We make crop-care machines and sell them through farm dealers. They are asking for a crop-spraying quadcopter drone for small plots and terraces that a tractor can't reach, worked by one person from a pick-up.

1. It carries 10 L (10 kg) of spray liquid. Ready to fly with batteries but empty, it weighs at most 11 kg, so 21 kg at take-off.
2. One flight lasts 12 minutes, starts with a full tank, and can empty it.
3. It wets a swath at least 3 m wide from nozzles 1.5 m above the crop, and does not drip once the spray is off. Dealers stock nozzle bodies with a G1/8 thread and 110-degree fan tips; it must take these.
4. It holds its height over sloping ground by itself.
5. With the rotors turning it stays within 1,500 x 1,500 mm. Stowed for the road without tools, it fits 950 x 950 x 600 mm.
6. One person can lift it full by a single grip.
7. It stands full on a 20-degree slope without tipping.
8. The liquid level can be read from outside. The tank is filled from a can, and dirt must not reach the nozzles.
9. Batteries are changed in the field without tools. They and the electronics stay dry in the drone's own spray.
10. It works with 2.4 GHz hand transmitters. Disarming by radio stops rotors and pump, and the supply can also be cut by hand.
11. Dealers can replace a leg, a rotor unit or the pump with hand tools.
12. We need 200 a year.

We have CNC mills and lathes, sheet-metal and welding shops, and an assembly and test bay. Outside suppliers do castings, forgings, extrusions, springs, plastic and rubber mouldings, printed parts, composites, circuit boards and finishing.

**Design reasoning**

## What 21 kg asks of four rotors

Take-off weight is 21 x 9.81 = 206 N, or 51.5 N a rotor. For gusts and steering I size each arm for twice that, 103 N. The grip carries 206 N. A bad landing may put the whole 206 N on one foot.

Four 605 mm discs need 1.76 kW in an ideal full hover. At about half that efficiency overall, the supply gives 3.5 kW. As the tank empties the mean falls; I take 2,200 W, so 12 minutes use 440 Wh.

## An egg with two tubes through it

The tank is also the fuselage. A dry bay is sunk into its top for batteries and electronics, and a well below the bay lets two straight arm tubes cross, 38 mm apart in height. Diagonal rotors are 1,000 mm apart and neighbours 707 mm, which leaves 102 mm between discs.

| Choice | Taken | Alternative | Why it loses |
|---|---|---|---|
| Arms | two through tubes | four arms bolted to the tank | each root puts 103 N x 357 mm = 37 N m into plastic: 720 N over the 51 mm between top and bottom screws |
| Stowing | folding blades | rigid propellers | square in the box, 707 + 2 x 302 x 0.707 = 1,134 mm; turned to its best angle, still about 2 x (500 x sin 23° + 302) = 995 mm |
| | | folding arms | cuts the through tube at a hinge that must bear most of that moment |
| Propeller | 605 mm | 508 mm | 19% more power: 524 of 583 Wh, which leaves only 10% in reserve |
| | | 762 mm, same gap | 864 + 762 = 1,626 mm |
| Tank | rotomoulded | blow moulded | the bay is 145 mm deep and 76 mm wide, and the wall would stretch thin in it |

With equal thrusts the two bending moments of a tube cancel inside it, and the tank sees mainly vertical force. The 28 x 24 mm carbon tube has side windows where the leads enter. There, 37 N m gives about 45 MPa, which is low for carbon. The windows lie at the neutral axis.

## Keeping liquid out of the arms

Each tube end passes an HDPE sleeve fused into shell and well. The sleeve's thick head takes blind inserts, so no screw hole opens into the liquid. Aluminium flanges (upper tube) and leg brackets (lower tube) are screwed to the heads and bonded to the tube.

The bay divides the top of the tank into two lobes. The cap vents one and a float breather the other.

## Direct drive and folding blades

| Item | Needs | Has |
|---|---|---|
| Motor torque | about 1.5 N m in full hover (estimate) | 1.8 rated, 3.4 peak |
| Speed | about 4,400 rpm; x 1.41 = 6,200 at 103 N | blades rated for 6,500, only 5% above an estimate: speed at 103 N to be measured before release |
| Bearings, two 6900 | 103 N axial | static rating above 1 kN |
| Carrier lip that holds them | 103 N / 83 mm² = 1.2 MPa in shear | 6061-T6 yields at about 160 MPa in shear |
| Supply | 80 A in full hover | board 100 A lasting, cells 180 A |

There is no reducer. The 180 A limit allows about 350 N in all, 1.7 times the weight.

At 6,300 rpm a 34 g blade, its centre taken at 130 mm, pulls with 0.034 x 0.13 x 660² = 1.9 kN. A plate over the hub therefore holds each pivot at both ends. The blade swings on an 8 mm steel sleeve that the M4 screw clamps, so tightening the screw doesn't jam it. A wave washer gives the friction that keeps a folded blade in place.

Air enters at the pod cover, rises through the windings and leaves through channels under the rotor cap. The speed controller is potted, and the cover is its heat sink.

## Batteries, grip and wiring in the bay

Two packs of 18 cells in series give 43.2 V: 36 x 4.5 Ah x 3.6 V = 583 Wh. Each is strapped into a bent cradle. Two sliding doors, with the grip's plate between them, close the bay; each is held by a snap tongue and a quarter-turn latch. Their lip seals follow gaps of 1 to 4 mm, because a rotomoulded shell varies.

The grip is a 20 x 16 mm bar on two legs. A low bar with 26 mm under it would take only one or two fingers. A big hand in a glove is about 105 mm wide, more than upright legs on the 90 mm plate would leave, so the legs lean out to 116 mm apart, and the bar lies 73 mm above the plate. Taken as freely held on a 131 mm span, it sees 206 N x 131 mm / 4 / 726 mm³ = 9 MPa, and the legs less, against some 42 at which sintered PA12 breaks. Bar and legs are one stiff frame, whose feet pull almost straight up on the beams under the plate. Screws and posts carry the load through deck and power board to the cradles.

Leads drop between the cradles into the well and run inside the tubes. Rubber edging keeps them off cut carbon. Cables for pump, radar and compass leave through a conduit, which also drains the well.

## Spray and stance

Liquid runs from the sump through a strainer to a diaphragm pump, then through two 6 mm hoses inside the lower tube. The nozzles hang under opposite pods, 688 mm apart across the flight path. Their fans lie along the arms, at 45 degrees. From 1.5 m they cover 0.69 + 2 x 1.5 x tan 55° x 0.707 = 3.7 m. Two 025 tips pass about 2 L/min at 3 bar.

The legs splay so that the nearest tipping edge is 183 mm from the axis. With the centre of mass taken at 330 mm, it tips at 29 degrees.

## How the main pieces are made for 200 a year

| Pieces | Material | Process | What it asks of the shape |
|---|---|---|---|
| Tank | HDPE | rotomoulding, openings cut in a jig | draft, 3 mm wall, parting at the widest point |
| Sleeves, conduit, bosses, neck | HDPE | turning, then welding | tapered lands or flat flanges |
| Doors | ASA | injection moulding | draws the way the door slides |
| Grip and plate | PA12 | sintering | none for draw |
| Arm flange, motor base | 6061-T6 | milling | corners a cutter can reach |
| Pod cover, carrier, rotor cap | 6061-T6 | turning, holes after | fits cut in one chucking |
| Hub; its plate | 7075-T6 | milling; laser | flat faces |
| Leg bracket | A356 | investment casting, bores milled | fillets, solid sockets |
| Cradle, deck, belly plate | 5052-H32 | laser, cradle bent | 2 mm inside bends |
| Feet; gaskets | EPDM | moulding; cutting | draw along the leg; flat |
| Tubes, blades, motors, controllers, packs, pump, radar, nozzles | various | bought | seats and threads that suit them |

## Building and mending it

Weld and leak-test the tank at 0.2 bar. Push the tubes through, then bond and screw on flanges and brackets in a jig. Add legs and bench-built drives, drawing their leads up the well. Fit belly, pump and hoses. Slide in the cradles, lower the board with the drives plugged in, then fit deck, grip, packs and doors. Propellers go on last, after the sense of rotation is checked.

## Against the brief

The changes called for below are not yet in the model: its drive leads are unbroken, and it has no main switch.

1. Payload and mass: 10.3 L under the filler's lip and 10.0 kg dry before wiring are estimates. To be tested by filling and weighing.
2. Flight: 440 of 583 Wh, and about 5 minutes of spraying at 3 bar. To be tested.
3. Swath: 3.7 m by geometry; rotor wash and the anti-drip valves to be tested. G1/8 bodies and 110-degree tips: met, on 7 mm of male G1/8 thread.
4. Height hold: terrain radar fitted, to be tested.
5. Size: met. 1,312 mm over the discs, of 1,500. With blades folded along two sides, 707 + 2 x 68 = 843 mm wide, 707 + 70 = 777 mm long and 580 mm high, within 950 x 950 x 600.
6. Single grip: met for hand and bar. Its opening is 116 mm wide, against about 105 for a gloved hand, and 73 mm high, and the bar sees about 9 MPa with the drone full. Not shown below the posts: bending of the cradles' 2 mm tabs and floors, and the pull on their six inserts in HDPE, have to be worked out before release.
7. Slope: met, 29 degrees against 20.
8. Level and dirt: met, with a translucent wall, ticks below its widest point, a 42 mm mouth to pour a can into, a filler sieve and a suction strainer of 50 mesh, about 0.3 mm, as is usual for 025 tips.
9. Battery change: met, with latch, strap and plug. Dryness to be tested under spray.
10. Radio: a 2.4 GHz receiver is fitted; pairing and the radio stop are to be tested. Pulling a battery plug, behind a door, cuts the supply with the rotors at rest. Missed while they turn, for the hand must then pass the blades. Before release the supply needs a main switch that can be opened from outside the discs, and that never opens by itself in flight. Its handle must reach 1,312 / 2 = 656 mm from the axis, against 950 / 2 = 475 mm stowed, so it has to fold in without tools and stay clear of the blades.
11. Repair: met for a leg, which one clamp screw holds. The pump is held by four screws and two hoses, but its cable must be drawn through the conduit from the board: to be tested. Missed for a rotor unit: four clamp screws and a lock screw free it, where a rivet would have to be drilled out, but its unbroken leads must be drawn from the arm, and plugs soldered to the new leads. Before release the leads need a sealed plug just inside the arm's end, with slack to draw it out; whether plug and slack clear the hoses in the lower tube has to be worked out.
12. 200 a year: processes chosen for it; not costed.

Weak spots I accept:
- A broken arm tube is replaced with its bonded flanges or brackets, in a jig.
- The tank has 14 welded-in pieces, each a possible leak.
- The lifting load passes through the power board.
- The packs are made to order.
- A one-foot landing bends a leg to 206 N x sin 32° x 289 mm / 227 mm³ = 140 MPa, so it needs a drop test.

design.py (build123d, millimetres) builds the pieces and their assembly, and ends with product, the parts list, where each made piece names the folder of its shop programs. Part 1 of 4:

FILE: design.py
"""Egg-bodied 10 litre crop-spraying quadcopter."""

import functools
import math

from build123d import *


# Layout. x runs along the band. The two arm tubes cross inside the egg, one over the other.
WHEELBASE = 1000
LOW_Z, HIGH_Z = 281, 319
LOW_ARMS, HIGH_ARMS = (45, 225), (135, 315)
ARMS = sorted([(a, LOW_Z) for a in LOW_ARMS] + [(a, HIGH_Z) for a in HIGH_ARMS])
PROP_ANGLES = (136, 44, 136, 43)
ARM_D, ARM_WALL = 28, 2  # stock carbon tube
ARM_WINDOW = (42, 18, 7)  # leads and hoses enter at the neutral axis
HOSE_SLOT_X, HOSE_SLOT, HOSE_DIP, HOSE_BEND = 394, (30, 10, 4.5), 23, 20
TRIM_T, TRIM_LIP = 0.8, 1  # rubber edging keeps leads and hoses off the cut carbon
ARM_PLAY = 0.2  # half of it is the epoxy's bond line in a flange or leg bracket

# Fits, on the diameter, and the run-outs of threads
SEAT_GLUE, REGISTER_PLAY, PILOT_PLAY, COVER_PLAY, SIEVE_PLAY, SHAFT_PRESS = 0.06, 0.05, 0.04, 0.2, 0.4, 0.03
JOURNAL_PRESS, HOUSING_PRESS, JOURNAL_PASS = 0.008, 0.006, 0.02  # k5 and K6 seats
TAP_RUN, STUD_RELIEF = 1.5, 1.5

# Tank
EGG_R, EGG_HALF, EGG_Z = 141, 183, 303
EGG_SLIM, EGG_POINT = 0.07, 0.035  # how much slimmer than an ellipse, and how much more so at the top
WALL = 3
SEAM_H, SEAM_PROUD = 2, 0.4
PAD_X = 142
SUMP_Z, SUMP_R, SUMP_LONG, SUMP_EDGE = 117, 24, 36, 6
BAY_Z, BAY_HALF, BAY_DRAFT, BAY_CORNER, BAY_RIM = 341, 38, 0.75, 3, 2  # dry bay under the band
BEAD_HALF, BEAD_H, BEAD_TOP = 4, 4, 454  # a bead up each wall of the bay steadies the controller's deck
STEP_X, STEP_HALF, STEP_Z = 124, 14, 322  # a step at each end of the floor takes a latch
WELL_D, WELL_TAPER, WELL_Z, WELL_CORNER, WELL_NOOK = 62, 0.8, 258.5, 3, 10  # one quarter is squared, for the conduit
NICHE_HALF, NICHE_Y, NICHE_Z, NICHE_CORNER = 38, 93, 293, 5
GROOVES = [(270, 12, 12, 277, 150), *[(a, 16, 8, 272, 138) for a in HIGH_ARMS]]  # azimuth, width, depth, upper and lower end
GROOVE_RIM, GROOVE_CORNER = 2, 2.5
MELT_ROUND = 1.5  # the melt rounds the inside corners
TICK_X, TICK_LONG, TICK_SHORT, TICK_W, TICK_DEPTH = 12, 14, 7, 1.5, 0.5
TICK_LEVELS = (289, 273, 257, 242, 226, 208, 188)
FILLER_AT, FILLER_TILT, FILLER_SEAT = (0, 91, 434), 44, 35
SLEEVE_D, SLEEVE_BORE, SLEEVE_FROM = 34, 30.4, 22
SLEEVE_HEAD, SLEEVE_HEAD_T, PAD_RIM, PAD_BLEND = 72, 16, 0.5, 45  # a flange's pad is cut from its sleeve's head, for the mould has no side cores
HEAD_PROUD = 0.8  # a head is finished before it is welded, and stands out by as much as the moulding varies
WELD_BITE, WELD_LEAD, NOSE_LAND = (0.4, 0.8), 1.5, 22  # behind its lead-in, a land that is fused into a hole tapers between these oversizes on the diameter
CONDUIT_D, CONDUIT_BORE, CONDUIT_HEAD, CONDUIT_X, CONDUIT_Z, CONDUIT_FROM, HOSE_Z = 25, 21, 32, -10, 271.5, 27, 278  # it also drains the well
CONDUIT_MOUTH, CONDUIT_LAND = 26, 9  # the nose passes the outer hole untouched
BOSS_D, BOSS_L, BOSS_HEAD, HEAD_T = 12, 10, 15, 2  # blind bosses for the pump
BREATHER_Z, BREATHER_D, BREATHER_HEAD, BREATHER_H = 466, 10, 14, 5  # it vents the front lobe, for the mould can't bridge the bay
SEAT_PROUD, SEAT_FLANK, SEAT_H = 0.8, 35, 3  # moulded flats for the weld flanges of breather and antenna sleeves
ANTENNA_AZIMUTHS, ANTENNA_Z, ANTENNA_RISE = (41, 221), 446, 38.5
ANTENNA_D, ANTENNA_L = 6, 80
ANTENNA_SHANK, ANTENNA_BARB = 8, 0.35
GLAND_D, GLAND_L, GLAND_HEAD = 10, 8.5, 13  # an antenna's sleeve is blind
COAX_D, COAX_GROOVE, COAX_Z = 1.1, 1.4, (453, 468)  # its lead is bedded in silicone in a groove, which passes under the door's seal
NECK_THREAD, NECK_PITCH, NECK_H = 55, 3, 18  # M55 x 3 of the bought cap
NECK_BORE, NECK_SPIGOT, NECK_FLANGE, NECK_FLANGE_T = 42, 48, 64, 2.5
CAP_D, CAP_H = 66, 18
OUTLET_Y, OUTLET_D, OUTLET_FLANGE, OUTLET_H = 34, 20, 26, 5
G14, G14_PITCH, G18, G18_PITCH = 13.16, 1.337, 9.73, 0.907  # ISO 228 G1/4 and G1/8
# Heat-set inserts lie in blind holes, so that no screw's hole opens into the liquid
INSERT, INSERT_RUN = {4: (5.6, 8), 5: (6.4, 9.5)}, 1  # hole and length, and the room under it
INSERT_HEAD, INSERT_HEAD_T = 8.4, 1.2  # the M5 has a head, on which the flange bears
SHRINK_SLOT = (6.5, 4.5)  # for the screws of moulded-in holes, whose places vary with the tank's shrinkage

# Arm roots
GASKET_T = 1.5
FLANGE_T, FLANGE_CORNER = 4, 7.5
FLANGE_X = PAD_X + INSERT_HEAD_T
FLANGE_SCREWS = [(0, 23), (-23, 0), (-12.5, -28), (12.5, -28), (23, 0)]
COLLAR_D, COLLAR_L = 33, 14
RIB_W, RIB_H, RIB_END, LEDGE = 4, 7, -33, (-21.5, -12)
BRACKET_SCREWS = [(20, 12), (-20, 12), (0, -27)]
BRACKET_ROUND, BRACKET_T, BRACKET_D, BRACKET_L = 23, 5, 34, 47
LEG_D, LEG_WALL = 16, 1.5  # stock carbon tube
LEG_ROOT, FOOT_AT = (174, 13), (222, 183)  # along and across the arm
SOCKET_D, SOCKET_DOME, SOCKET_FLOOR, SOCKET_L = 22, 5, 13, 43
WEB_T, WEB_ARCH, WEB_DEPTH, GUSSET_T, GUSSET_L, CAST_FILLET = 4, 28, 22, 2.5, 20, 0.8
EAR_OUT, EAR_R, EAR_T, EAR_AT, LEG_PLAY = 13.5, 4, 9, 38, 0.1
LEG_SLIT, SLIT_SAW, SLIT_Y, SLIT_Z = 1.2, 40, 26, -32  # the saw's width and diameter, and where its centre stops
FOOT_H, FOOT_TOP_D, FOOT_SOLE_D, FOOT_FLOOR, FOOT_GRIP = 35, 19.5, 24, 12, 0.8

# The band is two battery doors; the handle's plate lies between them, and is screwed to the frame in the bay
BAND_HALF, BAND_END, BAND_CORNER, BAND_GAP, BAND_T = 45, 317, 10, 2, 2
SEAL_W, SEAL_T, SEAL_EDGE, SEAL_BITE, SEAM_W = 5, 0.5, 0.2, 0.2, 1.5  # the V strip's lip follows a gap of 1 to 4
PLATE_HALF, PLATE_T, HANDLE_SEAT = 31, 3, 483
HANDLE_FOOT, HANDLE_W, HANDLE_BEND, HANDLE_ROUND = 474, 20, 8, 5
HANDLE_INSIDE = [(17, HANDLE_FOOT), (58, 540), (58, 564)]  # half of the opening, from the foot up; it takes a gloved hand
HANDLE_OUTSIDE = [(34, HANDLE_FOOT), (73, 537), (73, 580)]
DOOR_X = PLATE_HALF + SEAM_W
DOOR_DRAFT = 0.5
TONGUE_X, TONGUE_W, TONGUE_Z, TONGUE_T, TONGUE_PLAY = (23, 54), 30, 477, 2.5, 0.1  # it hooks under the handle's plate
HOOK_X, NOTCH, NOTCH_FLANK, TONGUE_RAMP, TONGUE_ROOT, TONGUE_BEND = (27, 30.5), 0.9, 0.6, (2.6, 1.3), 38, 3  # a rib under that plate snaps into a notch across the tongue
GUIDE_X, GUIDE_Y, GUIDE_Z, GUIDE_T, GUIDE_H = (49, 94), 38, 430, 1.8, 6  # ribs that enter the bay
LATCH_X, LATCH_Z, LATCH_BOSS_D, LATCH_BOSS_L = 144.5, 330, 15, 5
WING_W, WING_T, WING_UP, WING_BEND, WING_L, WING_FLARE = 13, 1.5, 7, 5, 18, 18
STUD_D, PAWL_REACH, PAWL_T, PAWL_PLAY, CUP_D, CUP_RIM = 4, 5.5, 2, 0.6, 12, 0.8  # quarter-turn cam latch
FINGER_W, FINGER_T, FINGER_GAP, CUP_BARB, CUP_ROOM, CUP_NOSE = 4, 0.8, 0.7, 0.4, 0.2, 1.5  # the cup's two sprung fingers, and the room past their barbs

# Drive pod; heights count from the arm's axis, and the socket points to -x
POD_D, BASE_BOTTOM, BASE_TOP = 70, -9, 11
CLAMP_D, CLAMP_END, CLAMP_ROOT, CLAMP_FLOOR, CLAMP_PLAY, CLAMP_BLEND = 33, -76, -36, -43, 0.1, 6.5
WAIST_HALF, FLARE_R = 17, 30
LUG_HALF, LUG_X, LUG_T, LUG_CORNER, LUG_BLEND = 24, (CLAMP_END, -60.5), 11, 2, 4.2
CLAMP_SCREWS = [(x, y) for x in (-72.5, -64.5) for y in (-20.5, 20.5)]
NUT_WALL, NUT_SEAT = 16, 12  # the ears' seats are cut into the waist, so that a socket of 8.5 goes over each nut
FLUTE_X, FLUTE_W, FLUTE_DEPTH, FLUTE_ARC, FLUTE_SAW = (-61, -43), 8, 0.6, 60, 20  # two flutes leave three hoops on the clamp's top and underside
SLIT_W, SLIT_END, LOCK_X = 1.5, -55, -51
LOCK_HOLE = 3.1  # in the tube; the lock screw's M3 thread is in the clamp's wall
LEAD_HOLE, LEAD_END, LAMP_HOLE_X, PHASE_HOLE, PHASE_R, PHASE_ANGLES = 11, -23, -20.5, 4.5, 22.5, (75, 90, 105)
DRIVE_LEADS = [(3.5, "red", (2.2, 1.3)), (3.5, "black", (-2.2, 1.3)), (2.2, "white", (0, -2.6))]  # plus, minus and signal, and where they pass the lead seal
LEAD_SEAL_L, LEAD_SEAL_BITE, LEAD_SEAL_RIM = 9, 0.9, (15, 1.5)
POCKET_D, POCKET_TOP, DECK_HOLE, REGISTER_D, REGISTER_Z = 52, 6, 19.5, 25, 9
CARRIER_PCD, COVER_PCD = 30, 60
BEARING_BORE, BEARING_D, BEARING_W = 10, 22, 6  # 6900
BEARING_Z, SPACER_L = (9.1, 25.6), 10.5
CARRIER_FOOT, CARRIER_TOP, STATOR_BORE, STATOR_D, STATOR_Z, STATOR_H = 37, 32.8, 35, 62, 14.5, 18  # 6218 motor
RING_D, RING_BORE, RING_Z, MAGNET_D = 69, 66.6, (11.8, 35), 62.8
ROTOR_TOP, ROTOR_T, ROTOR_BOSS_D, ROTOR_BOSS_Z, ROTOR_CHAMFER = 40, 2.5, 30, 33.5, 1.5
NOSE_D, SHAFT_HEAD_T, PILOT_D, PILOT_H, SHAFT_END = 13, 1.5, 6, 2.5, 9.4
COVER_D, COVER_RIM, COVER_BOTTOM, COVER_BOTTOM_D, COVER_BOSS_D, COVER_BOSS_Z = 68, -13, -18, 58, 12, -24
ESC_D, ESC_FLAT, ESC_Z, COVER_RECESS = 44, -18, (-15, -3), 46
PHASE_PLUG, PHASE_PLUG_L, PHASE_PLUG_Y, PHASE_PITCH = (18, 7), 10, -5, 5
COVER_SPIGOT, COVER_CORD, COVER_GROOVE = 4, 1.5, (49.7, 2)  # for an O-ring 48 x 1.5
WEEP_D, WEEP_X = 2, 20.5  # it lets condensation out of the cover
FIN_SLOT, FIN_FROM, FIN_ANGLES = 3, 27.5, (-22.5, -7.5, 7.5, 22.5)
# Cooling air comes in at the cover's slots, rises through base and windings, and is thrown out by channels under the rotor cap
AIR_HOLE, FAN_SLOTS, FAN_W, FAN_FROM = 5, 12, 8, 20

# Propeller
HUB_T, HUB_D, HUB_PAD_D, HUB_PAD_H, PIVOT_X = 3, 31, 18, 5, 27
HUB_SCREWS = [(x, y) for x in (-7, 7) for y in (-9.5, 9.5)]
WASHER_T, ROOT_T, ROOT_D, STRAP_T, STRAP_END, STRAP_WAIST = 0.5, 6, 23, 2.5, 19, 12
PIVOT_D, PIVOT_BORE, PIVOT_PLAY, SPRING_GAP = 8, 4.1, 0.25, 0.7  # a sleeve on each screw, and the wave washer's room
WAVE_D, WAVE_BORE, WAVE_T, WAVE_BITE = 16, 8.3, 0.25, 0.2
PIVOT_L = SPRING_GAP + ROOT_T + WASHER_T
BLADE_Z = ROTOR_TOP + HUB_PAD_H + SPRING_GAP + ROOT_T / 2
HUB_PLATE_Z = BLADE_Z + ROOT_T / 2 + WASHER_T
TRAILING_T = 0.9
BUSH_D = 10.5
# radius, leading edge ahead of and above the pivot, chord seen from above, pitch angle, thickness, share of it above the chord
BLADE_ROWS = [
    (29, 9.5, 0, 20, 0, 5.2, 0.5), (38, 11, 0, 24, 1, 5.5, 0.5), (49, 12, 1.3, 29, 9, 5.4, 0.55), (61, 13.5, 3, 39, 16, 4.9, 0.65),
    (75, 14.5, 4, 50, 19.5, 4.5, 0.75), (95, 15, 4.6, 56, 20, 4.4, 0.8), (120, 15, 5, 55, 18, 4.2, 0.8), (150, 15, 5, 50, 15, 3.8, 0.8),
    (180, 15, 5, 42, 12.5, 3.4, 0.8), (210, 15, 5, 37, 11, 3.0, 0.8), (240, 15, 5, 32, 9.5, 2.6, 0.8), (262, 15, 5, 29, 9, 2.3, 0.8),
    (277, 14.5, 4.8, 26.5, 8.5, 2.1, 0.75), (287, 11, 2.5, 22, 8, 1.9, 0.7), (295, 2, -2.5, 14, 8, 1.6, 0.65), (302, -10, -8, 5, 8, 1.3, 0.6),
]

# Spray circuit
ROD_D, ROD_L, ROD_HEX, ROD_HEX_H, ROD_FLARE, ROD_STUD = 6.5, 75, 10, 3, (9, 26), 8
HOLDER_T, HOLDER, HOLDER_X, NOZZLE_X = 6, (29, 20, 9), -10, -13.5
HOLDER_Z = COVER_BOSS_Z - ROD_L - HOLDER_T
PUMP_Y, PUMP_Z, PUMP_L, PUMP_W, PUMP_HEAD = 122, 133, 123, 52, 40
PUMP_SCREWS = [(x, z) for x in (-28, 28) for z in (195, 240)]
DELIVERY_Y, Y_Z, Y_HALF = PUMP_Y + 35, 192, 6
ELBOW_Z, ELBOW_LEG, HOSE_STOP = 48, 19, 8

# Under the belly
BELLY_T, BELLY_W, BELLY_Y = 2, 62, (-47, 15)
BELLY_Z = SUMP_Z - BELLY_T
BELLY_SCREWS = [(x, y) for x in (-10, 10) for y in (-6, 10)]
RADAR_POSTS = [(x, y) for x in (-24, 24) for y in (-41, 3)]
RADAR_POST_L, RADAR_W, RADAR_H = 15, 60, 15
COMPASS, COMPASS_Y = (24, 24, 4), -24  # it lies on the radar, far from the main current

# In the bay
CRADLE_T, CRADLE_BEND, CRADLE_W, CRADLE_X, CRADLE_FLOOR, CRADLE_ROOF, CRADLE_H = 2, 2, 70, 7, 122, 26, 89.5
HAND_W, HAND_Z, HAND_CORNER = 44, 55, 6  # an opening in each cradle's back lets the drive plugs pass
LIP_X, LIP_W, LIP_DROP = 136, 20, 17.5  # the floor ends in a lip, behind which the latch turns
CRADLE_SCREWS = [(38, 28), (66, -28), (108, 18)]  # clear of the well, the upper sleeves and the strap
CINCH_W, CINCH_T, CINCH_LAP, CINCH_SLOT, CINCH_Z = 16, 1, 42, (18, 4), 14  # a strap through the cradle's back ties each pack to it
CUSHION_T = 3
# A pack is 18 cells of size 21700, which lie across the bay in rows: (cells, how far the row is set out)
CELL_PITCH, CELL_L, CELL_ROWS, PACK_WALL = 21.5, 70.2, [(5, 8.5), (5, 0), (4, 10.75), (4, 0)], 1.2
PACK_X, PACK_W, PACK_SLOPE = CRADLE_X + CRADLE_T, CELL_L + 3.8, 30
PACK_Z = BAY_Z + CRADLE_T + CUSHION_T
RIBBON, RIBBON_Y = (50, 14, 0.8), 26
RUNNER, RUNNER_AT = (80, 10, 2), (60, 385)  # felt on a pack's sides takes up its play in the bay
BOARD_L, BOARD_W, BOARD_T, BOARD_NOTCH, STANDOFF_L = 104, 68, 2, (14, 8), 6
BOARD_POSTS = [(x, y) for x in (-19, 19) for y in (-30, 30)]  # the handle's screws stand over them
BOARD_Z = BAY_Z + CRADLE_H - CRADLE_T + STANDOFF_L
DRIVE_SOCKETS_Y, PACK_SOCKET_X, XT60_PITCH, PACK_PITCH, PACK_PIN = (5.5, 16.5), 28, 7.2, 13, 5
PUMP_SOCKET, RADAR_SOCKET, CONTROL_SOCKET = (42, -27), (-40, 26), (-38, -26)  # the board's JST XH sockets, which open upward
DECK_POST_L, DECK_T, DECK_L, DECK_W, DECK_WINDOW, DECK_WINDOW_Y, HANDLE_POST_L = 12, 1.5, 50, 77, (26, 8), 27, 20
DECK_Z = BOARD_Z + BOARD_T + DECK_POST_L
HANDLE_Z = DECK_Z + DECK_T + HANDLE_POST_L
CONTROLLER, PORT_PITCH, DAMPER_T = (48, 38, 14), 8, 2

LOW = (Align.CENTER, Align.CENTER, Align.MIN)
HIGH = (Align.CENTER, Align.CENTER, Align.MAX)


def sin(a):
    return math.sin(math.radians(a))


def cos(a):
    return math.cos(math.radians(a))


def facing(point, way):
    """A place whose z points that way."""
    return Location(Plane(origin=point, z_dir=way))


def section(points):
    """A half section for revolving about z, from (radius, z)."""
    with BuildSketch(Plane.XZ) as s:
        Polygon(*points, align=None)
    return s.sketch


def circle_of(d, count, start=0):
    return [(d / 2 * cos(start + k * 360 / count), d / 2 * sin(start + k * 360 / count)) for k in range(count)]


# ---------------------------------------------------------------- the egg

def egg_point(angle, out=0.0):
    """Radius, height and the normal's rise on the egg's skin, `out` outside it; angle 0 is the top."""
    t = cos(angle)
    slim = 1 - EGG_SLIM * t**2 - EGG_POINT * t**3
    dr = EGG_R * (t * slim + sin(angle) ** 2 * (2 * EGG_SLIM * t + 3 * EGG_POINT * t**2))
    rise = math.degrees(math.atan2(dr, EGG_HALF * sin(angle)))
    return EGG_R * sin(angle) * slim + out * cos(rise), EGG_Z + EGG_HALF * t + out * sin(rise), rise


def egg_angle(z):
    return math.degrees(math.acos((z - EGG_Z) / EGG_HALF))


def on_egg(azimuth, angle, out=0.0):
    """A place on the skin: z points out of it, x down the meridian."""
    r, z, rise = egg_point(angle, out)
    return Rot(0, 0, azimuth) * Pos(r, 0, z) * Rot(0, 90 - rise, 0)


@functools.cache
def egg(out=0.0):
    points = [egg_point(a, out)[:2] for a in range(0, 181, 12)]
    with BuildPart() as p:
        with BuildSketch(Plane.XZ):
            with BuildLine():
                Spline(*points, tangents=((1, 0), (-1, 0)), tangent_scalars=(1, 1))
                Line(points[-1], points[0])
            make_face()
        revolve(axis=Axis.Z)
    return p.part.rotate(Axis.Z, 90)


def rounded_outline(corners, radius):
    """The outline that runs at `radius` round these screw centres."""
    with BuildSketch() as s:
        Polygon(*corners, align=None)
        offset(amount=radius)
    return s.sketch


def flange_outline(less=0.0):
    return rounded_outline(FLANGE_SCREWS, FLANGE_CORNER - less)


def bracket_outline(less=0.0):
    right, left, bottom = BRACKET_SCREWS
    inner = BRACKET_ROUND - FLANGE_CORNER
    return rounded_outline([right, (0, inner), left, (-inner, -inner / 2 - 2), bottom, (inner, -inner / 2 - 2)], FLANGE_CORNER - less)


def groove(width, depth, start, end, wall):
    """A groove down the meridian at azimuth 0, which runs out at the height `end`."""
    top, bottom, outside = egg_angle(start + 12), egg_angle(end), EGG_R + 9
    floor = [egg_point(top + (bottom + 4 - top) * k / 6, -wall - depth * (1 - (k / 6) ** 4 * 1.2))[:2] for k in range(7)]
    with BuildPart() as p:
        with BuildSketch(Plane.XZ) as s:
            with BuildLine():
                Spline(*floor)
                Polyline(floor[-1], (floor[-1][0] + 6, floor[-1][1] - 12), (outside, floor[-1][1] - 12), (outside, floor[0][1]), floor[0])
            make_face()
            split(bisect_by=Plane.XZ.offset(-start - wall))
            fillet(s.vertices().group_by(Axis.Y)[-1].sort_by(Axis.X)[0], 2 * GROOVE_CORNER + wall)
        extrude(amount=width / 2 + wall, both=True)
        fillet([e for e in p.edges() if (e @ 0).Y == (e @ 1).Y and (e @ 0.5).X < outside - 1 and (e @ 0.5).Z > end + 9], GROOVE_CORNER + wall)
    return p.part


FILLER = Pos(FILLER_AT) * Rot(-FILLER_TILT, 0, 0)
ARM_PLACES = [Rot(0, 0, a) * Pos(0, 0, z) for a, z in ARMS]
LOW_PLACES, HIGH_PLACES = ARM_PLACES[0::2], ARM_PLACES[1::2]
ON_PAD = Location(Plane.YZ.offset(PAD_X))
ANTENNA_SEATS = [Rot(0, 0, a) * Pos(egg_point(egg_angle(ANTENNA_Z))[0], 0, ANTENNA_Z) * Rot(0, 90 - ANTENNA_RISE, 0) * Pos(0, 0, SEAT_PROUD) for a in ANTENNA_AZIMUTHS]
BREATHER = on_egg(270, egg_angle(BREATHER_Z), SEAT_PROUD)
SIDES = [Rot(0, 0, 0), Rot(0, 0, 180)]
# where the inserts sit: z points out of the wall
M5_SEATS = [arm * ON_PAD * Pos(at) for arms, screws in ((HIGH_PLACES, FLANGE_SCREWS), (LOW_PLACES, BRACKET_SCREWS)) for arm in arms for at in screws]
BELLY_SEATS = [facing((x, y, SUMP_Z), (0, 0, -1)) for x, y in BELLY_SCREWS]
CRADLE_SEATS = [side * Pos(x, y, BAY_Z) for side in SIDES for x, y in CRADLE_SCREWS]
PUMP_SEATS = [facing((x, NICHE_Y + HEAD_T, z), (0, 1, 0)) for x, z in PUMP_SCREWS]
M4_SEATS = BELLY_SEATS + CRADLE_SEATS + PUMP_SEATS
CONDUIT = facing((CONDUIT_X, NICHE_Y, CONDUIT_Z), (0, 1, 0))


def bay_half(z):
    return BAY_HALF + (z - BAY_Z) * sin(BAY_DRAFT)


def well_outline(z, wall):
    r = WELL_D / 2 + wall - (BAY_Z - z) * sin(WELL_TAPER)
    with BuildSketch(Plane.XY.offset(z)) as s:
        with BuildLine():
            arc = CenterArc((0, 0), r, 180, 270)
            FilletPolyline(arc @ 1, (-r, r), arc @ 0, radius=WELL_NOOK + wall)
        make_face()
    return s.sketch


def bead(wall):
    """Up the bay's rear wall; its flanks and its top lean at 45 degrees."""
    low, half = BAY_Z - wall - 1, BEAD_HALF - wall * math.tan(math.pi / 8)
    tip, deep = bay_half(low) - BEAD_H + wall, BEAD_H + 1
    with BuildPart() as p:
        with BuildSketch(Plane.XY.offset(low)):
            Polygon((-half, tip), (half, tip), (half + deep, tip + deep), (-half - deep, tip + deep), align=None)
        extrude(amount=BEAD_TOP + 2 * deep - low, dir=(0, sin(BAY_DRAFT), cos(BAY_DRAFT)))
        split(bisect_by=Plane((0, bay_half(BEAD_TOP) - BEAD_H, BEAD_TOP), z_dir=(0, -1, 1)).offset(-wall), keep=Keep.BOTTOM)
    return p.part


def latch_step(wall):
    with BuildPart() as p:
        with Locations((STEP_X - wall, 0, STEP_Z - wall)):
            Box(EGG_R, 2 * (STEP_HALF + wall), BAY_Z - STEP_Z + 1 + wall, align=(Align.MIN, Align.CENTER, Align.MIN))
        fillet([e for e in p.edges() if e.center().Z < BAY_Z and e.center().X < STEP_X + EGG_R - 9], BAY_CORNER + wall)
    return p.part


def insert_pin(wall):
    """A pin of the mould leaves a blind hole for an insert, and the wall closes round it."""
    d, length = INSERT[4]
    with BuildPart() as p:
        Cylinder(d / 2 + wall, length + INSERT_RUN + wall, align=HIGH)
        if wall:
            fillet(p.edges().sort_by(Axis.Z)[0], wall)
    return p.part


def weld_seat(wall):
    """A low flat-topped mound; its flank is gentle enough to leave the mould."""
    r = BREATHER_HEAD / 2 - wall / 3
    with BuildPart() as p:
        with Locations((0, 0, -wall)):
            Cone(r + SEAT_H * cos(SEAT_FLANK) / sin(SEAT_FLANK), r, SEAT_H, align=HIGH)
    return p.part


def coax_groove(wall):
    """Up the meridian at azimuth 0, from beside an antenna's seat into the bay."""
    start, end = COAX_Z[0] - wall / 4, COAX_Z[1]
    floor = [egg_point(egg_angle(z), -COAX_GROOVE - wall)[:2] for z in (start, (start + end) / 2, end)]
    with BuildPart() as p:
        with BuildSketch(Plane.XZ):
            with BuildLine():
                ThreePointArc(*floor)
                Polyline(floor[-1], *[egg_point(egg_angle(z), SEAT_H)[:2] for z in (end, start)], floor[0])
            make_face()
        extrude(amount=COAX_GROOVE / 2 + 0.8 * wall, both=True)
    return p.part


@functools.cache
def tank_body(wall=0.0):
    """The tank's outside, or with `wall` the room for the liquid."""
    top = EGG_Z + EGG_HALF + 5
    with BuildPart() as sump:
        with BuildSketch(Plane.XY.offset(SUMP_Z + wall)):
            with Locations((0, SUMP_LONG / 2)):
                SlotCenterToCenter(SUMP_LONG, 2 * (SUMP_R - wall), rotation=90)
        extrude(amount=40, taper=-2)
        fillet(sump.edges().group_by(Axis.Z)[0], SUMP_EDGE - wall)
    with BuildPart() as bay:
        with BuildSketch(Plane.YZ):
            half, lean = BAY_HALF + wall, (top - BAY_Z) * sin(BAY_DRAFT)
            Polygon((-half, BAY_Z - wall), (half, BAY_Z - wall), (half + lean, top), (-half - lean, top), align=None)
        extrude(amount=EGG_R + 9, both=True)
        fillet(bay.edges().filter_by(Axis.X).group_by(Axis.Z)[0], BAY_CORNER + wall)
    with BuildPart() as well:
        loft([well_outline(WELL_Z - wall, wall), well_outline(BAY_Z + 1, wall)], ruled=True)
        fillet(well.edges().group_by(Axis.Z)[0], WELL_CORNER + wall)
    with BuildPart() as niche:
        with BuildSketch(Plane.XZ.offset(wall - NICHE_Y)):
            half = NICHE_HALF + wall
            Polygon((-half - 3, SUMP_Z), (half + 3, SUMP_Z), (half, NICHE_Z + wall), (-half, NICHE_Z + wall), align=None)
        extrude(amount=-EGG_R)
        fillet([e for e in niche.edges() if e.center().Z > SUMP_Z + 1 and e.center().Y < NICHE_Y + EGG_R - 9], NICHE_CORNER + wall)
    with BuildPart() as p:
        add(egg(-wall))
        add(sump.part)
        with Locations(FILLER * Pos(0, 0, 2 - wall)):
            Cone(FILLER_SEAT + 12 - wall / 2, FILLER_SEAT - 2 - wall / 2, 16, align=HIGH)
        with Locations(FILLER * Pos(0, 0, -wall)):
            Cylinder(70, 30, align=LOW, mode=Mode.SUBTRACT)
        add([bay.part, well.part, niche.part], mode=Mode.SUBTRACT)
        for a, *sizes in GROOVES:
            add(groove(*sizes, wall), rotation=(0, 0, a), mode=Mode.SUBTRACT)
        rims = [(e, e @ 0.5) for e in max(p.faces(), key=lambda f: f.area).edges()]
        in_bay = [m for _, m in rims if abs(m.Y) < BAY_HALF + 4 + wall and m.Z > BAY_Z - 1 - wall]
        in_niche = [m for _, m in rims if m.Y > NICHE_Y - 1 - wall and abs(m.X) < NICHE_HALF + 4 + wall and m.Z < NICHE_Z + 1 + wall]
        in_grooves = [m for _, m in rims for a, width, _, top, end in GROOVES if m.X * cos(a) + m.Y * sin(a) > 2 * SUMP_R - 5 and abs(m.X * sin(a) - m.Y * cos(a)) < width / 2 + wall + 1 and end - 9 < m.Z < top + wall + 1]
        for middles, radius in ((in_bay + in_niche, BAY_RIM), (in_grooves, GROOVE_RIM)):
            rims = max(p.faces(), key=lambda f: f.area).edges()
            fillet([e for e in rims if any((e @ 0.5 - m).length < 0.01 for m in middles)], MELT_ROUND if wall else radius)
        add([side * bead(wall) for side in SIDES] + [seat * weld_seat(wall) for seat in (*ANTENNA_SEATS, BREATHER)])
        add([Rot(0, 0, a) * coax_groove(wall) for a in ANTENNA_AZIMUTHS], mode=Mode.SUBTRACT)
        add([side * latch_step(wall) for side in SIDES] + [seat * insert_pin(wall) for seat in BELLY_SEATS + CRADLE_SEATS], mode=Mode.SUBTRACT)
    return p.part


@functools.cache
def tank_skin():
    """The outside as the mould leaves it: with the parting seam, and the ticks of the level scale."""
    with BuildPart() as p:
        add(tank_body())
        with Locations((0, 0, EGG_Z - SEAM_H / 2)):
            add(tube(2 * (EGG_R + SEAM_PROUD), 2, SEAM_H), rotation=(0, 0, 90))
        for k, z in enumerate(TICK_LEVELS):
            r = egg_point(egg_angle(z))[0]
            long = TICK_SHORT if k % 2 else TICK_LONG
            with Locations(on_egg(270 + math.degrees((TICK_X + long / 2) / r), egg_angle(z), -TICK_DEPTH)):
                Box(TICK_W, long, 2, align=LOW, mode=Mode.SUBTRACT)
    return p.part


def tank_holes():
    """Every opening that is cut after moulding: its mouth (z out of the wall), diameter and depth."""
    holes = [(arm * ON_PAD, d, depth) for arm in ARM_PLACES for d, depth in ((SLEEVE_HEAD, SLEEVE_HEAD_T + 3), (SLEEVE_D, PAD_X - SLEEVE_FROM))]
    holes += [(seat * Pos(0, 0, -HEAD_T), BOSS_D, 2 * WALL) for seat in PUMP_SEATS]
    holes += [(FILLER, NECK_SPIGOT, 6), (facing((0, OUTLET_Y, SUMP_Z), (0, 0, -1)), OUTLET_D, 6)]
    holes += [(CONDUIT, CONDUIT_MOUTH, 2 * WALL), (CONDUIT, CONDUIT_D, NICHE_Y - CONDUIT_FROM + 1)]
    holes += [(seat, GLAND_D, 2 * WALL) for seat in ANTENNA_SEATS] + [(BREATHER, BREATHER_D, 2 * WALL)]
    return holes


def make_tank():
    with BuildPart() as p:
        add(tank_skin())
        add([place * Cylinder(d / 2, depth, align=HIGH, mode=Mode.PRIVATE) for place, d, depth in tank_holes()], mode=Mode.SUBTRACT)
        add(tank_body(WALL), mode=Mode.SUBTRACT)
    return p.part


def tube(d, wall, length):
    with BuildPart() as p:
        with BuildSketch():
            Circle(d / 2)
            Circle(d / 2 - wall, mode=Mode.SUBTRACT)
        extrude(amount=length)
    return p.part


def turned(points):
    with BuildPart() as p:
        revolve(section(points), Axis.Z)
    return p.part


def tapped(d, mouth, depth):
    """The half section of a blind thread that runs up from `mouth`, with the drilled run-out beyond it."""
    core, end = {3: 2.5, 4: 3.3}[d] / 2, mouth + depth
    return [(d / 2, mouth), (d / 2, end), (core, end), (core, end + TAP_RUN), (0, end + TAP_RUN)]


SLEEVE_L, CONDUIT_L = PAD_X - SLEEVE_FROM, NICHE_Y - CONDUIT_FROM


def weld_land(hole, start, end):
    """The half section of a land that goes into that hole, from its lead-in at z = start up to its thick end."""
    thin, thick = WELD_BITE
    return [((hole - thick) / 2, start), ((hole + thin) / 2, start + WELD_LEAD), ((hole + thick) / 2, end)]


def sleeve_outside():
    nose, head = weld_land(SLEEVE_D, -SLEEVE_L, NOSE_LAND - SLEEVE_L), weld_land(SLEEVE_HEAD, -SLEEVE_HEAD_T, 0)
    return [*nose, (nose[-1][0], -SLEEVE_HEAD_T), *head]


def sleeve(screws, pad, height):
    """Its head is fused into the shell and its nose into the well's wall. The pad lies at z = 0, and blends into a rim that follows the egg."""
    bore, (d, length) = SLEEVE_BORE / 2, INSERT[5]
    with BuildPart() as p:
        add((Pos(0, 0, height) * ON_PAD).inverse() * egg(HEAD_PROUD))
        extrude(pad, SLEEVE_HEAD_T, dir=(0, 0, -1), taper=-PAD_BLEND)
        add(turned([(bore, -SLEEVE_L), *sleeve_outside(), (bore + 0.5, 0), (bore, -0.5)]), mode=Mode.INTERSECT)
        with Locations(*screws):
            Hole(d / 2, length + INSERT_RUN)
    return p.part


def make_arm_sleeve():
    return sleeve(FLANGE_SCREWS, flange_outline(-PAD_RIM), HIGH_Z)


def make_leg_sleeve():
    return sleeve(BRACKET_SCREWS, bracket_outline(-PAD_RIM), LOW_Z)


def conduit_outside():
    nose = weld_land(CONDUIT_D, -CONDUIT_L, CONDUIT_LAND - CONDUIT_L)
    return [*nose, (nose[-1][0], 0), (CONDUIT_HEAD / 2, 0), (CONDUIT_HEAD / 2, HEAD_T)]


def make_hose_conduit():
    """Its nose is fused into the well's wall, and its flange, at z = 0, on to the niche's."""
    bore = CONDUIT_BORE / 2
    return turned([(bore, -CONDUIT_L), *conduit_outside(), (bore + 0.5, HEAD_T), (bore, HEAD_T - 0.5)])


def blind_boss(d, length, head, hole, depth):
    """Its flange is spun on to a flat of the tank; it hangs from z = 0."""
    r, end = d / 2, -HEAD_T - length
    return turned([(0, end), (r - 0.5, end), (r, end + 0.5), (r, -HEAD_T), (head / 2, -HEAD_T), (head / 2, 0), (hole / 2, 0), (hole / 2, -depth), (0, -depth)])


PUMP_BOSS, ANTENNA_SLEEVE = (BOSS_D, BOSS_L, BOSS_HEAD, INSERT[4][0], INSERT[4][1] + INSERT_RUN), (GLAND_D, GLAND_L, GLAND_HEAD, ANTENNA_D, ANTENNA_SHANK + 0.5)


def make_pump_boss():
    return blind_boss(*PUMP_BOSS)


def make_antenna_sleeve():
    return blind_boss(*ANTENNA_SLEEVE)


def make_breather():
    """Its flange bears on z = 0. The float that shuts it against liquid is not drawn"""
    r, head, top = BREATHER_D / 2, BREATHER_HEAD / 2, BREATHER_H
    with BuildPart() as p:
        add(turned([(2.5, -12), (r - 0.5, -12), (r, -11.5), (r, 0), (head, 0), (head, 1), (r + 0.5, 1), (r + 0.5, top - 1), (r - 0.5, top), (0, top), (0, top - 1.2), (2.5, top - 1.2)]))
        with Locations((0, 0, top / 2)):
            Box(r + 1, 4, 1.6, align=(Align.MIN, Align.CENTER, Align.CENTER), mode=Mode.SUBTRACT)
    return p.part


NECK_ROOT, NECK_RELIEF, NECK_DEEP, SIEVE_RIM = 51, 4.5, 5, (46, 1.5)


def make_filler_neck():
    bore, top, rim = NECK_BORE / 2, NECK_THREAD / 2, (SIEVE_RIM[0] + SIEVE_PLAY) / 2
    relief = NECK_FLANGE_T + NECK_RELIEF
    return turned([(bore, -NECK_DEEP), (NECK_SPIGOT / 2 - 0.5, -NECK_DEEP), (NECK_SPIGOT / 2, 0.5 - NECK_DEEP), (NECK_SPIGOT / 2, 0), (NECK_FLANGE / 2, 0), (NECK_FLANGE / 2, NECK_FLANGE_T),
                   (NECK_ROOT / 2, NECK_FLANGE_T), (NECK_ROOT / 2, relief), (top, relief), (top, NECK_H - 1), (top - 1, NECK_H), (rim, NECK_H), (rim, NECK_H - SIEVE_RIM[1]), (bore, NECK_H - SIEVE_RIM[1])])


OUTLET_DEEP = 4


def make_outlet_boss():
    """z points into the tank; the thread is G1/4."""
    r = G14 / 2
    return turned([(r, -OUTLET_H), (OUTLET_FLANGE / 2 - 0.5, -OUTLET_H), (OUTLET_FLANGE / 2, 0.5 - OUTLET_H), (OUTLET_FLANGE / 2, 0), (OUTLET_D / 2, 0), (OUTLET_D / 2, OUTLET_DEEP - 0.5), (OUTLET_D / 2 - 0.5, OUTLET_DEEP), (r, OUTLET_DEEP)])


# ---------------------------------------------------------------- band, handle, latches

def band_outline(less=0.0):
    """The band seen along x."""
    with BuildSketch(Plane.YZ) as s:
        with Locations((0, BAND_END + EGG_HALF / 2)):
            Rectangle(2 * BAND_HALF, EGG_HALF)
        chamfer(s.vertices().group_by(Axis.Y)[0], BAND_CORNER)
        if less:
            offset(amount=-less, kind=Kind.INTERSECTION)
    return s.sketch


def skin_layer(inner, outer, x_from, x_to, less=0.0):
    """A layer over the upper egg, as wide as the band, between two planes across x."""
    with BuildPart() as p:
        add(egg(outer))
        extrude(Pos(x_from, 0, 0) * band_outline(less), x_to - x_from, dir=(1, 0, 0), mode=Mode.INTERSECT)
        add(egg(inner), mode=Mode.SUBTRACT)
    return p.part


def lip_seal(x_from, x_to):
    """A V strip along the band's edge, as folded into the gap. It opens outward, and its lip is drawn a little into the tank."""
    with BuildPart() as p:
        add(skin_layer(-SEAL_BITE, BAND_GAP, x_from, x_to, SEAL_EDGE))
        extrude(band_outline(SEAL_EDGE + SEAL_W), 2 * EGG_R, both=True, mode=Mode.SUBTRACT)
        with BuildPart(mode=Mode.SUBTRACT):
            add(skin_layer(SEAL_T - SEAL_BITE, BAND_GAP - SEAL_T, x_from - 1, x_to + 1))
            extrude(band_outline(SEAL_EDGE + SEAL_W - SEAL_T), 2 * EGG_R, both=True, mode=Mode.SUBTRACT)
    return p.part


def under_skin(x, y, z, out):
    """A block between two x and two y, from the height z up into the layer over it."""
    with BuildPart() as p:
        with Locations((x[0], y[0], z)):
            Box(x[1] - x[0], y[1] - y[0], EGG_HALF, align=Align.MIN)
        add(egg(out), mode=Mode.INTERSECT)
    return p.part


def cell_rows():
    """The centres of the first and the last cell of each row of a pack, as (x, z)."""
    rows, z, before = [], PACK_Z + CELL_PITCH / 2 + PACK_WALL, None
    for count, out in CELL_ROWS:
        z += 0 if before is None else math.sqrt(CELL_PITCH**2 - (out - before) ** 2)
        x, before = PACK_X + PACK_WALL + CELL_PITCH / 2 + out, out
        rows.append(((x, z), (x + (count - 1) * CELL_PITCH, z)))
    return rows


SHOULDER = Pos(cell_rows()[2][1][0], 0, cell_rows()[2][1][1]) * Rot(0, 90 - PACK_SLOPE, 0) * Pos(0, 0, CELL_PITCH / 2 + PACK_WALL)  # on a pack's sloping face; x runs down it
LATCH = Location(Plane((LATCH_X, 0, LATCH_Z), x_dir=(0, 0, -1), z_dir=(1, 0, 0)))


def make_band():
    """One door. Its ribs find the bay; the snap of its tongue holds its upper end on the seal, and the latch its lower end."""
    middle, floor, (run, drop) = BAND_GAP + BAND_T / 2, TONGUE_Z - NOTCH, TONGUE_RAMP
    with BuildPart() as tongue:
        with BuildSketch(Plane.YZ.offset(TONGUE_X[1])):
            with Locations((0, TONGUE_Z)):
                Rectangle(TONGUE_W, TONGUE_T, align=(Align.CENTER, Align.MAX))
        extrude(amount=TONGUE_X[0] - TONGUE_X[1], taper=DOOR_DRAFT)
        with BuildSketch(Plane.XZ):
            Polygon((TONGUE_X[0], TONGUE_Z - drop), (TONGUE_X[0] + run, TONGUE_Z), (TONGUE_X[0], TONGUE_Z), align=None)
            Polygon((HOOK_X[0], floor), (HOOK_X[1] + 0.5, floor), (HOOK_X[1] + 0.5 + NOTCH, TONGUE_Z), (HOOK_X[0] - NOTCH_FLANK, TONGUE_Z), align=None)
        extrude(amount=TONGUE_W, both=True, mode=Mode.SUBTRACT)
        add(egg(middle), mode=Mode.INTERSECT)
    with BuildPart() as guides:
        with BuildSketch(Plane.YZ.offset(GUIDE_X[1])):
            with Locations((-GUIDE_Y, GUIDE_Z), (GUIDE_Y, GUIDE_Z)):
                Rectangle(GUIDE_T, EGG_HALF, align=(Align.CENTER, Align.MIN))
        extrude(amount=GUIDE_X[0] - GUIDE_X[1], taper=DOOR_DRAFT)
        add(egg(middle), mode=Mode.INTERSECT)
        add(egg(-GUIDE_H), mode=Mode.SUBTRACT)
    with BuildPart() as p:
        add([skin_layer(BAND_GAP, BAND_GAP + BAND_T, DOOR_X, 2 * EGG_R), tongue.part, guides.part])
        with Locations(LATCH):
            Cylinder(LATCH_BOSS_D / 2, LATCH_BOSS_L, align=HIGH)
            Cylinder(CUP_D / 2, 2 * LATCH_BOSS_L, align=HIGH, mode=Mode.SUBTRACT)
    return p.part


def make_band_seal():
    """Down both edges of a door and across its end."""
    return lip_seal(DOOR_X, 2 * EGG_R)


def make_handle_seal():
    """Under one edge of the handle's plate."""
    with BuildPart() as p:
        add(lip_seal(-PLATE_HALF, PLATE_HALF))
        split(bisect_by=Plane.XZ)
    return p.part


def make_seam_seal():
    """Foam on the plate's end, as squeezed by a door."""
    return skin_layer(0, BAND_GAP + BAND_T, PLATE_HALF, DOOR_X, SEAL_EDGE)


WASHER_SEAT, BEAM_W, CHEEK_T, CHEEK_LEAD = 9.6, 13, 4, 1  # the beams leave a wall round each washer's seat, and the cheeks lead a door's tongue in

def grip_outline():
    """The grip from its side: a bar on two legs, which lean in to the plate."""
    inside, outside = HANDLE_INSIDE, HANDLE_OUTSIDE
    with BuildSketch() as s:
        Polygon(*outside, *[(-y, z) for y, z in outside[::-1]], *[(-y, z) for y, z in inside], *inside[::-1], align=None)
        fillet([v for v in s.vertices() if v.Y > HANDLE_FOOT + 1], HANDLE_BEND)
    return s.sketch


def make_handle():
    """Grip and plate in one. The load goes from the grip's two feet through a beam under each to the four screws."""
    middle, top = BAND_GAP + PLATE_T / 2, BAND_GAP + PLATE_T
    (x, y), slot = BOARD_POSTS[-1], TONGUE_W / 2 + TONGUE_PLAY
    with BuildPart() as hook:
        add(under_skin(HOOK_X, (-slot - CHEEK_T, slot + CHEEK_T), TONGUE_Z - TONGUE_T - 0.5, middle))
        with BuildSketch(Plane.XY.offset(TONGUE_Z - NOTCH + TONGUE_PLAY)):
            Polygon((0, 0), (HOOK_X[1], 0), (HOOK_X[1], slot + CHEEK_LEAD), (HOOK_X[1] - CHEEK_LEAD, slot), (0, slot), align=None)
            mirror(about=Plane.XZ)
        extrude(amount=-2 * TONGUE_T, mode=Mode.SUBTRACT)
    with BuildPart() as p:
        extrude(Plane.YZ * grip_outline(), HANDLE_W / 2, both=True)
        fillet([e for face in (0, -1) for e in p.edges().group_by(Axis.X)[face] if e.center().Z > HANDLE_FOOT + 1], HANDLE_ROUND)
        add(egg(middle + 0.5), mode=Mode.SUBTRACT)
        add(skin_layer(BAND_GAP, top, -PLATE_HALF, PLATE_HALF))
        for side in SIDES:
            add([side * hook.part, side * under_skin((-x - BEAM_W / 2, x + BEAM_W / 2), (y - BEAM_W / 2, y + BEAM_W / 2), HANDLE_Z, middle)])
        with BuildSketch(*[Plane(on_egg(a, 7, top - 1)) for a in (0, 180)]):
            SlotOverall(12, 2.5)
        extrude(amount=PLATE_T, mode=Mode.SUBTRACT)
        with Locations(*[(*at, HANDLE_SEAT) for at in BOARD_POSTS]):
            Cylinder(WASHER_SEAT / 2, BEAM_W, align=LOW, mode=Mode.SUBTRACT)
            Cylinder(1.7, HANDLE_SEAT - HANDLE_Z, align=HIGH, mode=Mode.SUBTRACT)
    return p.part


CATCH_Z = LIP_X - CRADLE_T - LATCH_X  # where the pawl bears, from the door's seat


def pawl_outline(play=0.0):
    """It points along -x."""
    with BuildSketch() as s:
        SlotCenterPoint((STUD_D / 4 - PAWL_REACH / 2, 0), (0, 0), STUD_D + 2 * play)
    return s.sketch


def make_latch():
    """Wing, stud and pawl, shut; x runs down the band. The pawl's ramp draws the door on to its seal."""
    z = CUP_RIM + 0.1 + WING_T / 2
    with BuildPart() as pawl:
        extrude(Pos(0, 0, CATCH_Z) * pawl_outline(), PAWL_T, dir=(0, 0, -1))
        chamfer(pawl.faces().sort_by(Axis.Z)[-1].edges(), 1.2)
    with BuildPart() as p:
        with BuildSketch(Plane.XZ):
            with BuildLine():
                FilletPolyline((-WING_UP - 1, z), (WING_BEND, z), (WING_L + 1, z + (WING_L + 1 - WING_BEND) * sin(WING_FLARE)), radius=6)
            trace(line_width=WING_T)
        extrude(amount=WING_W, both=True)
        with BuildSketch() as wing:
            Polygon((-WING_UP, -WING_W / 2), (WING_BEND, -WING_W / 2), (WING_L, -3), (WING_L, 3), (WING_BEND, WING_W / 2), (-WING_UP, WING_W / 2), align=None)
            fillet(wing.vertices(), 3)
        extrude(amount=WING_W, mode=Mode.INTERSECT)
        add([turned([(0, CATCH_Z - PAWL_T), (STUD_D / 2, CATCH_Z - PAWL_T), (STUD_D / 2, z), (2.8, z), (2.8, z + 1.4), (1.5, z + 2.4), (0, z + 2.4)]), pawl.part])
    return p.part


def make_latch_cup():
    """Its two fingers snap behind the door's boss, its serrations keep it from turning, and it holds the stud with its spring and detent."""
    r, bore, catch = CUP_D / 2, STUD_D / 2 + 0.05, -LATCH_BOSS_L - CUP_ROOM
    tip, end = r - FINGER_T / 2, catch - CUP_NOSE
    with BuildSketch() as fingers:
        Circle(CUP_D)
        Circle(r - FINGER_T, mode=Mode.SUBTRACT)
        Rectangle(FINGER_W, 2 * CUP_D, mode=Mode.INTERSECT)
    with BuildPart() as barbs:
        add(turned([(bore, catch), (r + CUP_BARB, catch), (tip, end), (bore, end)]))
        extrude(fingers.sketch, end, dir=(0, 0, 1), mode=Mode.INTERSECT)
    with BuildPart() as p:
        add([turned([(bore, CUP_RIM), (r + 1, CUP_RIM), (r + 1, 0), (r, 0), (r, catch), (tip, end), (bore, end)]), barbs.part])
        with BuildSketch():
            offset(fingers.sketch, FINGER_GAP)
            add(fingers.sketch, mode=Mode.SUBTRACT)
        extrude(amount=end, mode=Mode.SUBTRACT)
    return p.part


# ---------------------------------------------------------------- arms and legs

ARM_HALF = WHEELBASE / 2 + CLAMP_FLOOR


def arm_tube(hoses):
    """Carbon tube, bought cut and slotted. While it is bonded in, a jig in the two lock holes holds it centred and upright."""
    with BuildPart() as p:
        with Locations(Plane.YZ.offset(-ARM_HALF)):
            add(tube(ARM_D, ARM_WALL, 2 * ARM_HALF))
        with BuildSketch(Plane.XZ):
            RectangleRounded(*ARM_WINDOW)
        extrude(amount=ARM_D, both=True, mode=Mode.SUBTRACT)
        with BuildSketch():
            with GridLocations(WHEELBASE + 2 * LOCK_X, 0, 2, 1):
                Circle(LOCK_HOLE / 2)
        extrude(amount=ARM_D, mode=Mode.SUBTRACT)
        if hoses:
            with BuildSketch():
                with GridLocations(2 * HOSE_SLOT_X, 0, 2, 1):
                    RectangleRounded(*HOSE_SLOT)
            extrude(amount=-ARM_D, mode=Mode.SUBTRACT)
    return p.part


def edge_trim(length, width, corner):
    """U-section rubber strip, laid round an opening in the side of a tube along x; the opening faces +z."""
    with BuildPart() as p:
        with Locations(Plane.YZ.offset(-length)):
            add(tube(ARM_D + 2 * TRIM_T, ARM_WALL + 2 * TRIM_T, 2 * length))
        with BuildSketch():
            RectangleRounded(length + 2 * TRIM_LIP, width + 2 * TRIM_LIP, corner + TRIM_LIP)
            RectangleRounded(length - 2 * TRIM_T, width - 2 * TRIM_T, corner - TRIM_T, mode=Mode.SUBTRACT)
        extrude(amount=ARM_D, mode=Mode.INTERSECT)
        with BuildPart(mode=Mode.SUBTRACT):
            with Locations(Plane.YZ.offset(-length)):
                add(tube(ARM_D, ARM_WALL, 2 * length))
            with BuildSketch():
                RectangleRounded(length, width, corner)
            extrude(amount=ARM_D, mode=Mode.SUBTRACT)
    return p.part


def gasket_outline(outline, screws):
    with BuildSketch() as s:
        add(outline)
        Circle(ARM_D / 2 + 0.5, mode=Mode.SUBTRACT)
        with Locations(*screws):
            Circle(INSERT_HEAD / 2 + 0.25, mode=Mode.SUBTRACT)
    return s.sketch


def make_flange_gasket():
    with BuildPart() as p:
        extrude(gasket_outline(flange_outline(), FLANGE_SCREWS), GASKET_T, dir=(0, 0, 1))
    return p.part


def make_bracket_gasket():
    with BuildPart() as p:
        extrude(gasket_outline(bracket_outline(), BRACKET_SCREWS), GASKET_T, dir=(0, 0, 1))
    return p.part


RIB_BLEND = 3.5


def rib_outline():
    """The collar, the ledge over the two lower screws, and the rib between these."""
    with BuildSketch() as s:
        with Locations((0, sum(LEDGE) / 2)):
            Rectangle(2 * COLLAR_D, LEDGE[1] - LEDGE[0])
        add(flange_outline(1), mode=Mode.INTERSECT)
        Circle(COLLAR_D / 2)
        with Locations((0, RIB_END / 2)):
            RectangleRounded(RIB_W, -RIB_END, 1)
        fillet([v for v in s.vertices() if abs(v.X) < COLLAR_D / 2 and min(abs(v.Y - y) for y in LEDGE) < 0.01], RIB_BLEND)
    return s.sketch


def make_arm_flange():
    """z runs out along the arm, y points up."""
    with BuildPart() as p:
        extrude(flange_outline(), FLANGE_T, dir=(0, 0, 1))
        extrude(rib_outline(), RIB_H, dir=(0, 0, 1))
        Cylinder(COLLAR_D / 2, COLLAR_L, rotation=(0, 0, -90), align=LOW)
        Hole((ARM_D + ARM_PLAY) / 2)
        chamfer([e for e in p.edges().filter_by(GeomType.CIRCLE) if e.radius < ARM_D / 2 + 1 and e.radius > ARM_D / 2], 0.5)
        with Locations(*FLANGE_SCREWS):
            Hole(2.75)
    return p.part


LEGS_PLANE = Plane((LEG_ROOT[0], 0, 0), x_dir=(0, 1, 0), z_dir=(LOW_Z, 0, FOOT_AT[0] - LEG_ROOT[0]))  # both legs of an arm lie in it; y points up


def leg_axis(side):
    """In the arm's frame, from the root of a leg: z points up the leg, x out of the legs' plane. And the length to the floor."""
    root, foot = Vector(LEG_ROOT[0], side * LEG_ROOT[1], 0), Vector(FOOT_AT[0], side * FOOT_AT[1], -LOW_Z)
    up = (root - foot).normalized()
    return Location(Plane(root, x_dir=LEGS_PLANE.z_dir, z_dir=up)), (root - foot).length


LEG_LEAN = math.degrees(math.acos(LOW_Z / leg_axis(1)[1]))
LEG_L = round(leg_axis(1)[1] - SOCKET_FLOOR - FOOT_FLOOR)


def foot_place(side):
    """z points up the leg from the middle of the sole, x to the toe."""
    place, length = leg_axis(side)
    up = Plane(place).z_dir
    return Location(Plane(place.position - up * length, x_dir=Vector(0, 0, 1) - up * up.Z, z_dir=up))


def inside_corner(part, edge):
    middle, faces = edge @ 0.5, [f for f in part.faces() if edge in f.edges()]
    first, second = (f.normal_at(middle) for f in (faces[0], faces[-1]))
    return first.dot(second) < cos(14) and part.is_inside(middle + (first - second).normalized() * 0.15)


@functools.cache
def leg_bracket_casting():
    """In the arm's frame, before its holes are cut."""
    back, r = Plane.YZ.offset(FLANGE_X), BRACKET_D / 2
    with BuildPart() as p:
        extrude(back * bracket_outline(), BRACKET_T, dir=(1, 0, 0))
        chamfer(p.faces().sort_by(Axis.X)[-1].edges(), 1.2)
        with Locations(back):
            Cylinder(r, BRACKET_L, align=LOW)
        for angle, aside in ((0, 0), (90, 0), (-90, 0), (180, 9), (180, -9)):  # gussets, each along the draw of its slide
            foot = math.sqrt(r**2 - aside**2)
            with BuildSketch(Plane.XZ.rotated((angle, 0, 0)).offset(aside)):
                Polygon((FLANGE_X + 1, foot - 2), (FLANGE_X + 1, foot + 3.5), (FLANGE_X + BRACKET_T, foot + 3.5), (FLANGE_X + GUSSET_L, foot - 2), align=None)
            extrude(amount=GUSSET_T / 2, both=True)
        with BuildSketch(LEGS_PLANE):
            ends = [LEGS_PLANE.to_local_coords((leg_axis(side)[0] * Pos(0, 0, z)).position) for side, z in ((1, 0), (-1, 0), (-1, 4 - SOCKET_L), (1, 4 - SOCKET_L))]
            Polygon(*[(v.X, v.Y) for v in ends], align=None)
            with Locations((0, -WEB_DEPTH - WEB_ARCH)):
                Circle(WEB_ARCH, mode=Mode.SUBTRACT)
        extrude(amount=WEB_T / 2, both=True)
        for side in (-1, 1):
            leg = leg_axis(side)[0]
            with BuildSketch(Plane(leg * Location(Plane.XZ))):
                with BuildLine():
                    dome = CenterArc((0, -SOCKET_DOME), SOCKET_D / 2, 0, 90)
                    Polyline(dome @ 1, (0, -SOCKET_L), (SOCKET_D / 2 - 0.5, -SOCKET_L), dome @ 0)
                make_face()
            revolve(axis=Axis(leg.position, Plane(leg).z_dir))
            with BuildSketch(Plane(leg * Location(Plane.YZ))):
                with Locations((side * EAR_OUT, -EAR_AT)):
                    Circle(EAR_R)
                    Polygon(*[(side * y, z) for y, z in ((0, -EAR_R), (0.6 * EAR_R, 0.8 * EAR_R), (-6, 9.5), (-6, -EAR_R))][::side], align=None)  # its top falls outward, so that it draws
            extrude(amount=EAR_T / 2, both=True)
        fillet([e for e in p.edges() if inside_corner(p.part, e)], CAST_FILLET)
    return p.part


def make_leg_bracket():
    bore = (LEG_D + LEG_PLAY) / 2
    with BuildPart() as p:
        add(leg_bracket_casting())
        with Locations(Plane.YZ.offset(FLANGE_X)):
            Cylinder((ARM_D + ARM_PLAY) / 2, 2 * BRACKET_L, align=LOW, mode=Mode.SUBTRACT)
            Cone(ARM_D / 2 + 0.6, ARM_D / 2 - 0.4, 1, align=LOW, mode=Mode.SUBTRACT)
            with Locations(*BRACKET_SCREWS):
                Cylinder(2.75, BRACKET_T, align=LOW, mode=Mode.SUBTRACT)
        for side in (-1, 1):
            place = leg_axis(side)[0]
            with Locations(place):
                add(turned([(0, -SOCKET_FLOOR), (bore, -SOCKET_FLOOR), (bore, 0.5 - SOCKET_L), (bore + 0.6, -0.1 - SOCKET_L), (0, -0.1 - SOCKET_L)]), mode=Mode.SUBTRACT)
            with Locations(place * Pos(0, side * EAR_OUT, -EAR_AT)):
                Cylinder(1.7, EAR_T + 1, rotation=(0, 90, 0), mode=Mode.SUBTRACT)
            with BuildSketch(Plane(place * Location(Plane.YZ))):
                with Locations((side * SLIT_Y, SLIT_Z - SLIT_SAW / 2)):
                    SlotCenterToCenter(SLIT_SAW, SLIT_SAW, rotation=90)
            extrude(amount=LEG_SLIT / 2, both=True, mode=Mode.SUBTRACT)
    return p.part


FOOT_SEAT = leg_axis(1)[1] - SOCKET_FLOOR - LEG_L
SOLE = Plane((0, 0, 0), z_dir=(sin(LEG_LEAN), 0, cos(LEG_LEAN)))


def foot_outside():
    with BuildPart() as p:
        with Locations((0, 0, FOOT_H)):
            Cone(FOOT_SOLE_D / 2 + 0.7, FOOT_TOP_D / 2, FOOT_H + 11, align=HIGH)
        split(bisect_by=SOLE)
        fillet(p.faces().filter_by(GeomType.PLANE).sort_by(Axis.Z)[0].edges(), 1.5)
    return p.part


def make_foot():
    with BuildPart() as p:
        add(foot_outside())
        with Locations((0, 0, FOOT_SEAT)):
            Cylinder((LEG_D - FOOT_GRIP) / 2, FOOT_H, align=LOW, mode=Mode.SUBTRACT)
        chamfer(p.edges().group_by(Axis.Z)[-1].sort_by(SortBy.RADIUS)[0], 0.7)
    return p.part


# ---------------------------------------------------------------- drive pod

CARRIER_SCREWS, COVER_SCREWS = circle_of(CARRIER_PCD, 4, 45), circle_of(COVER_PCD, 4, 45)
PHASE_HOLES = [(PHASE_R * cos(a), PHASE_R * sin(a)) for a in PHASE_ANGLES]
AIR_HOLES = [(COVER_PCD / 2 * cos(quarter + a), COVER_PCD / 2 * sin(quarter + a)) for quarter in (-90, 0, 90) for a in FIN_ANGLES]
CARRIER_TAP, COVER_TAP, COVER_SEAT, POCKET_LEAD = 7, 9, -13.5, 0.6
FLUTE_PATH = CLAMP_D / 2 - FLUTE_DEPTH + FLUTE_SAW / 2
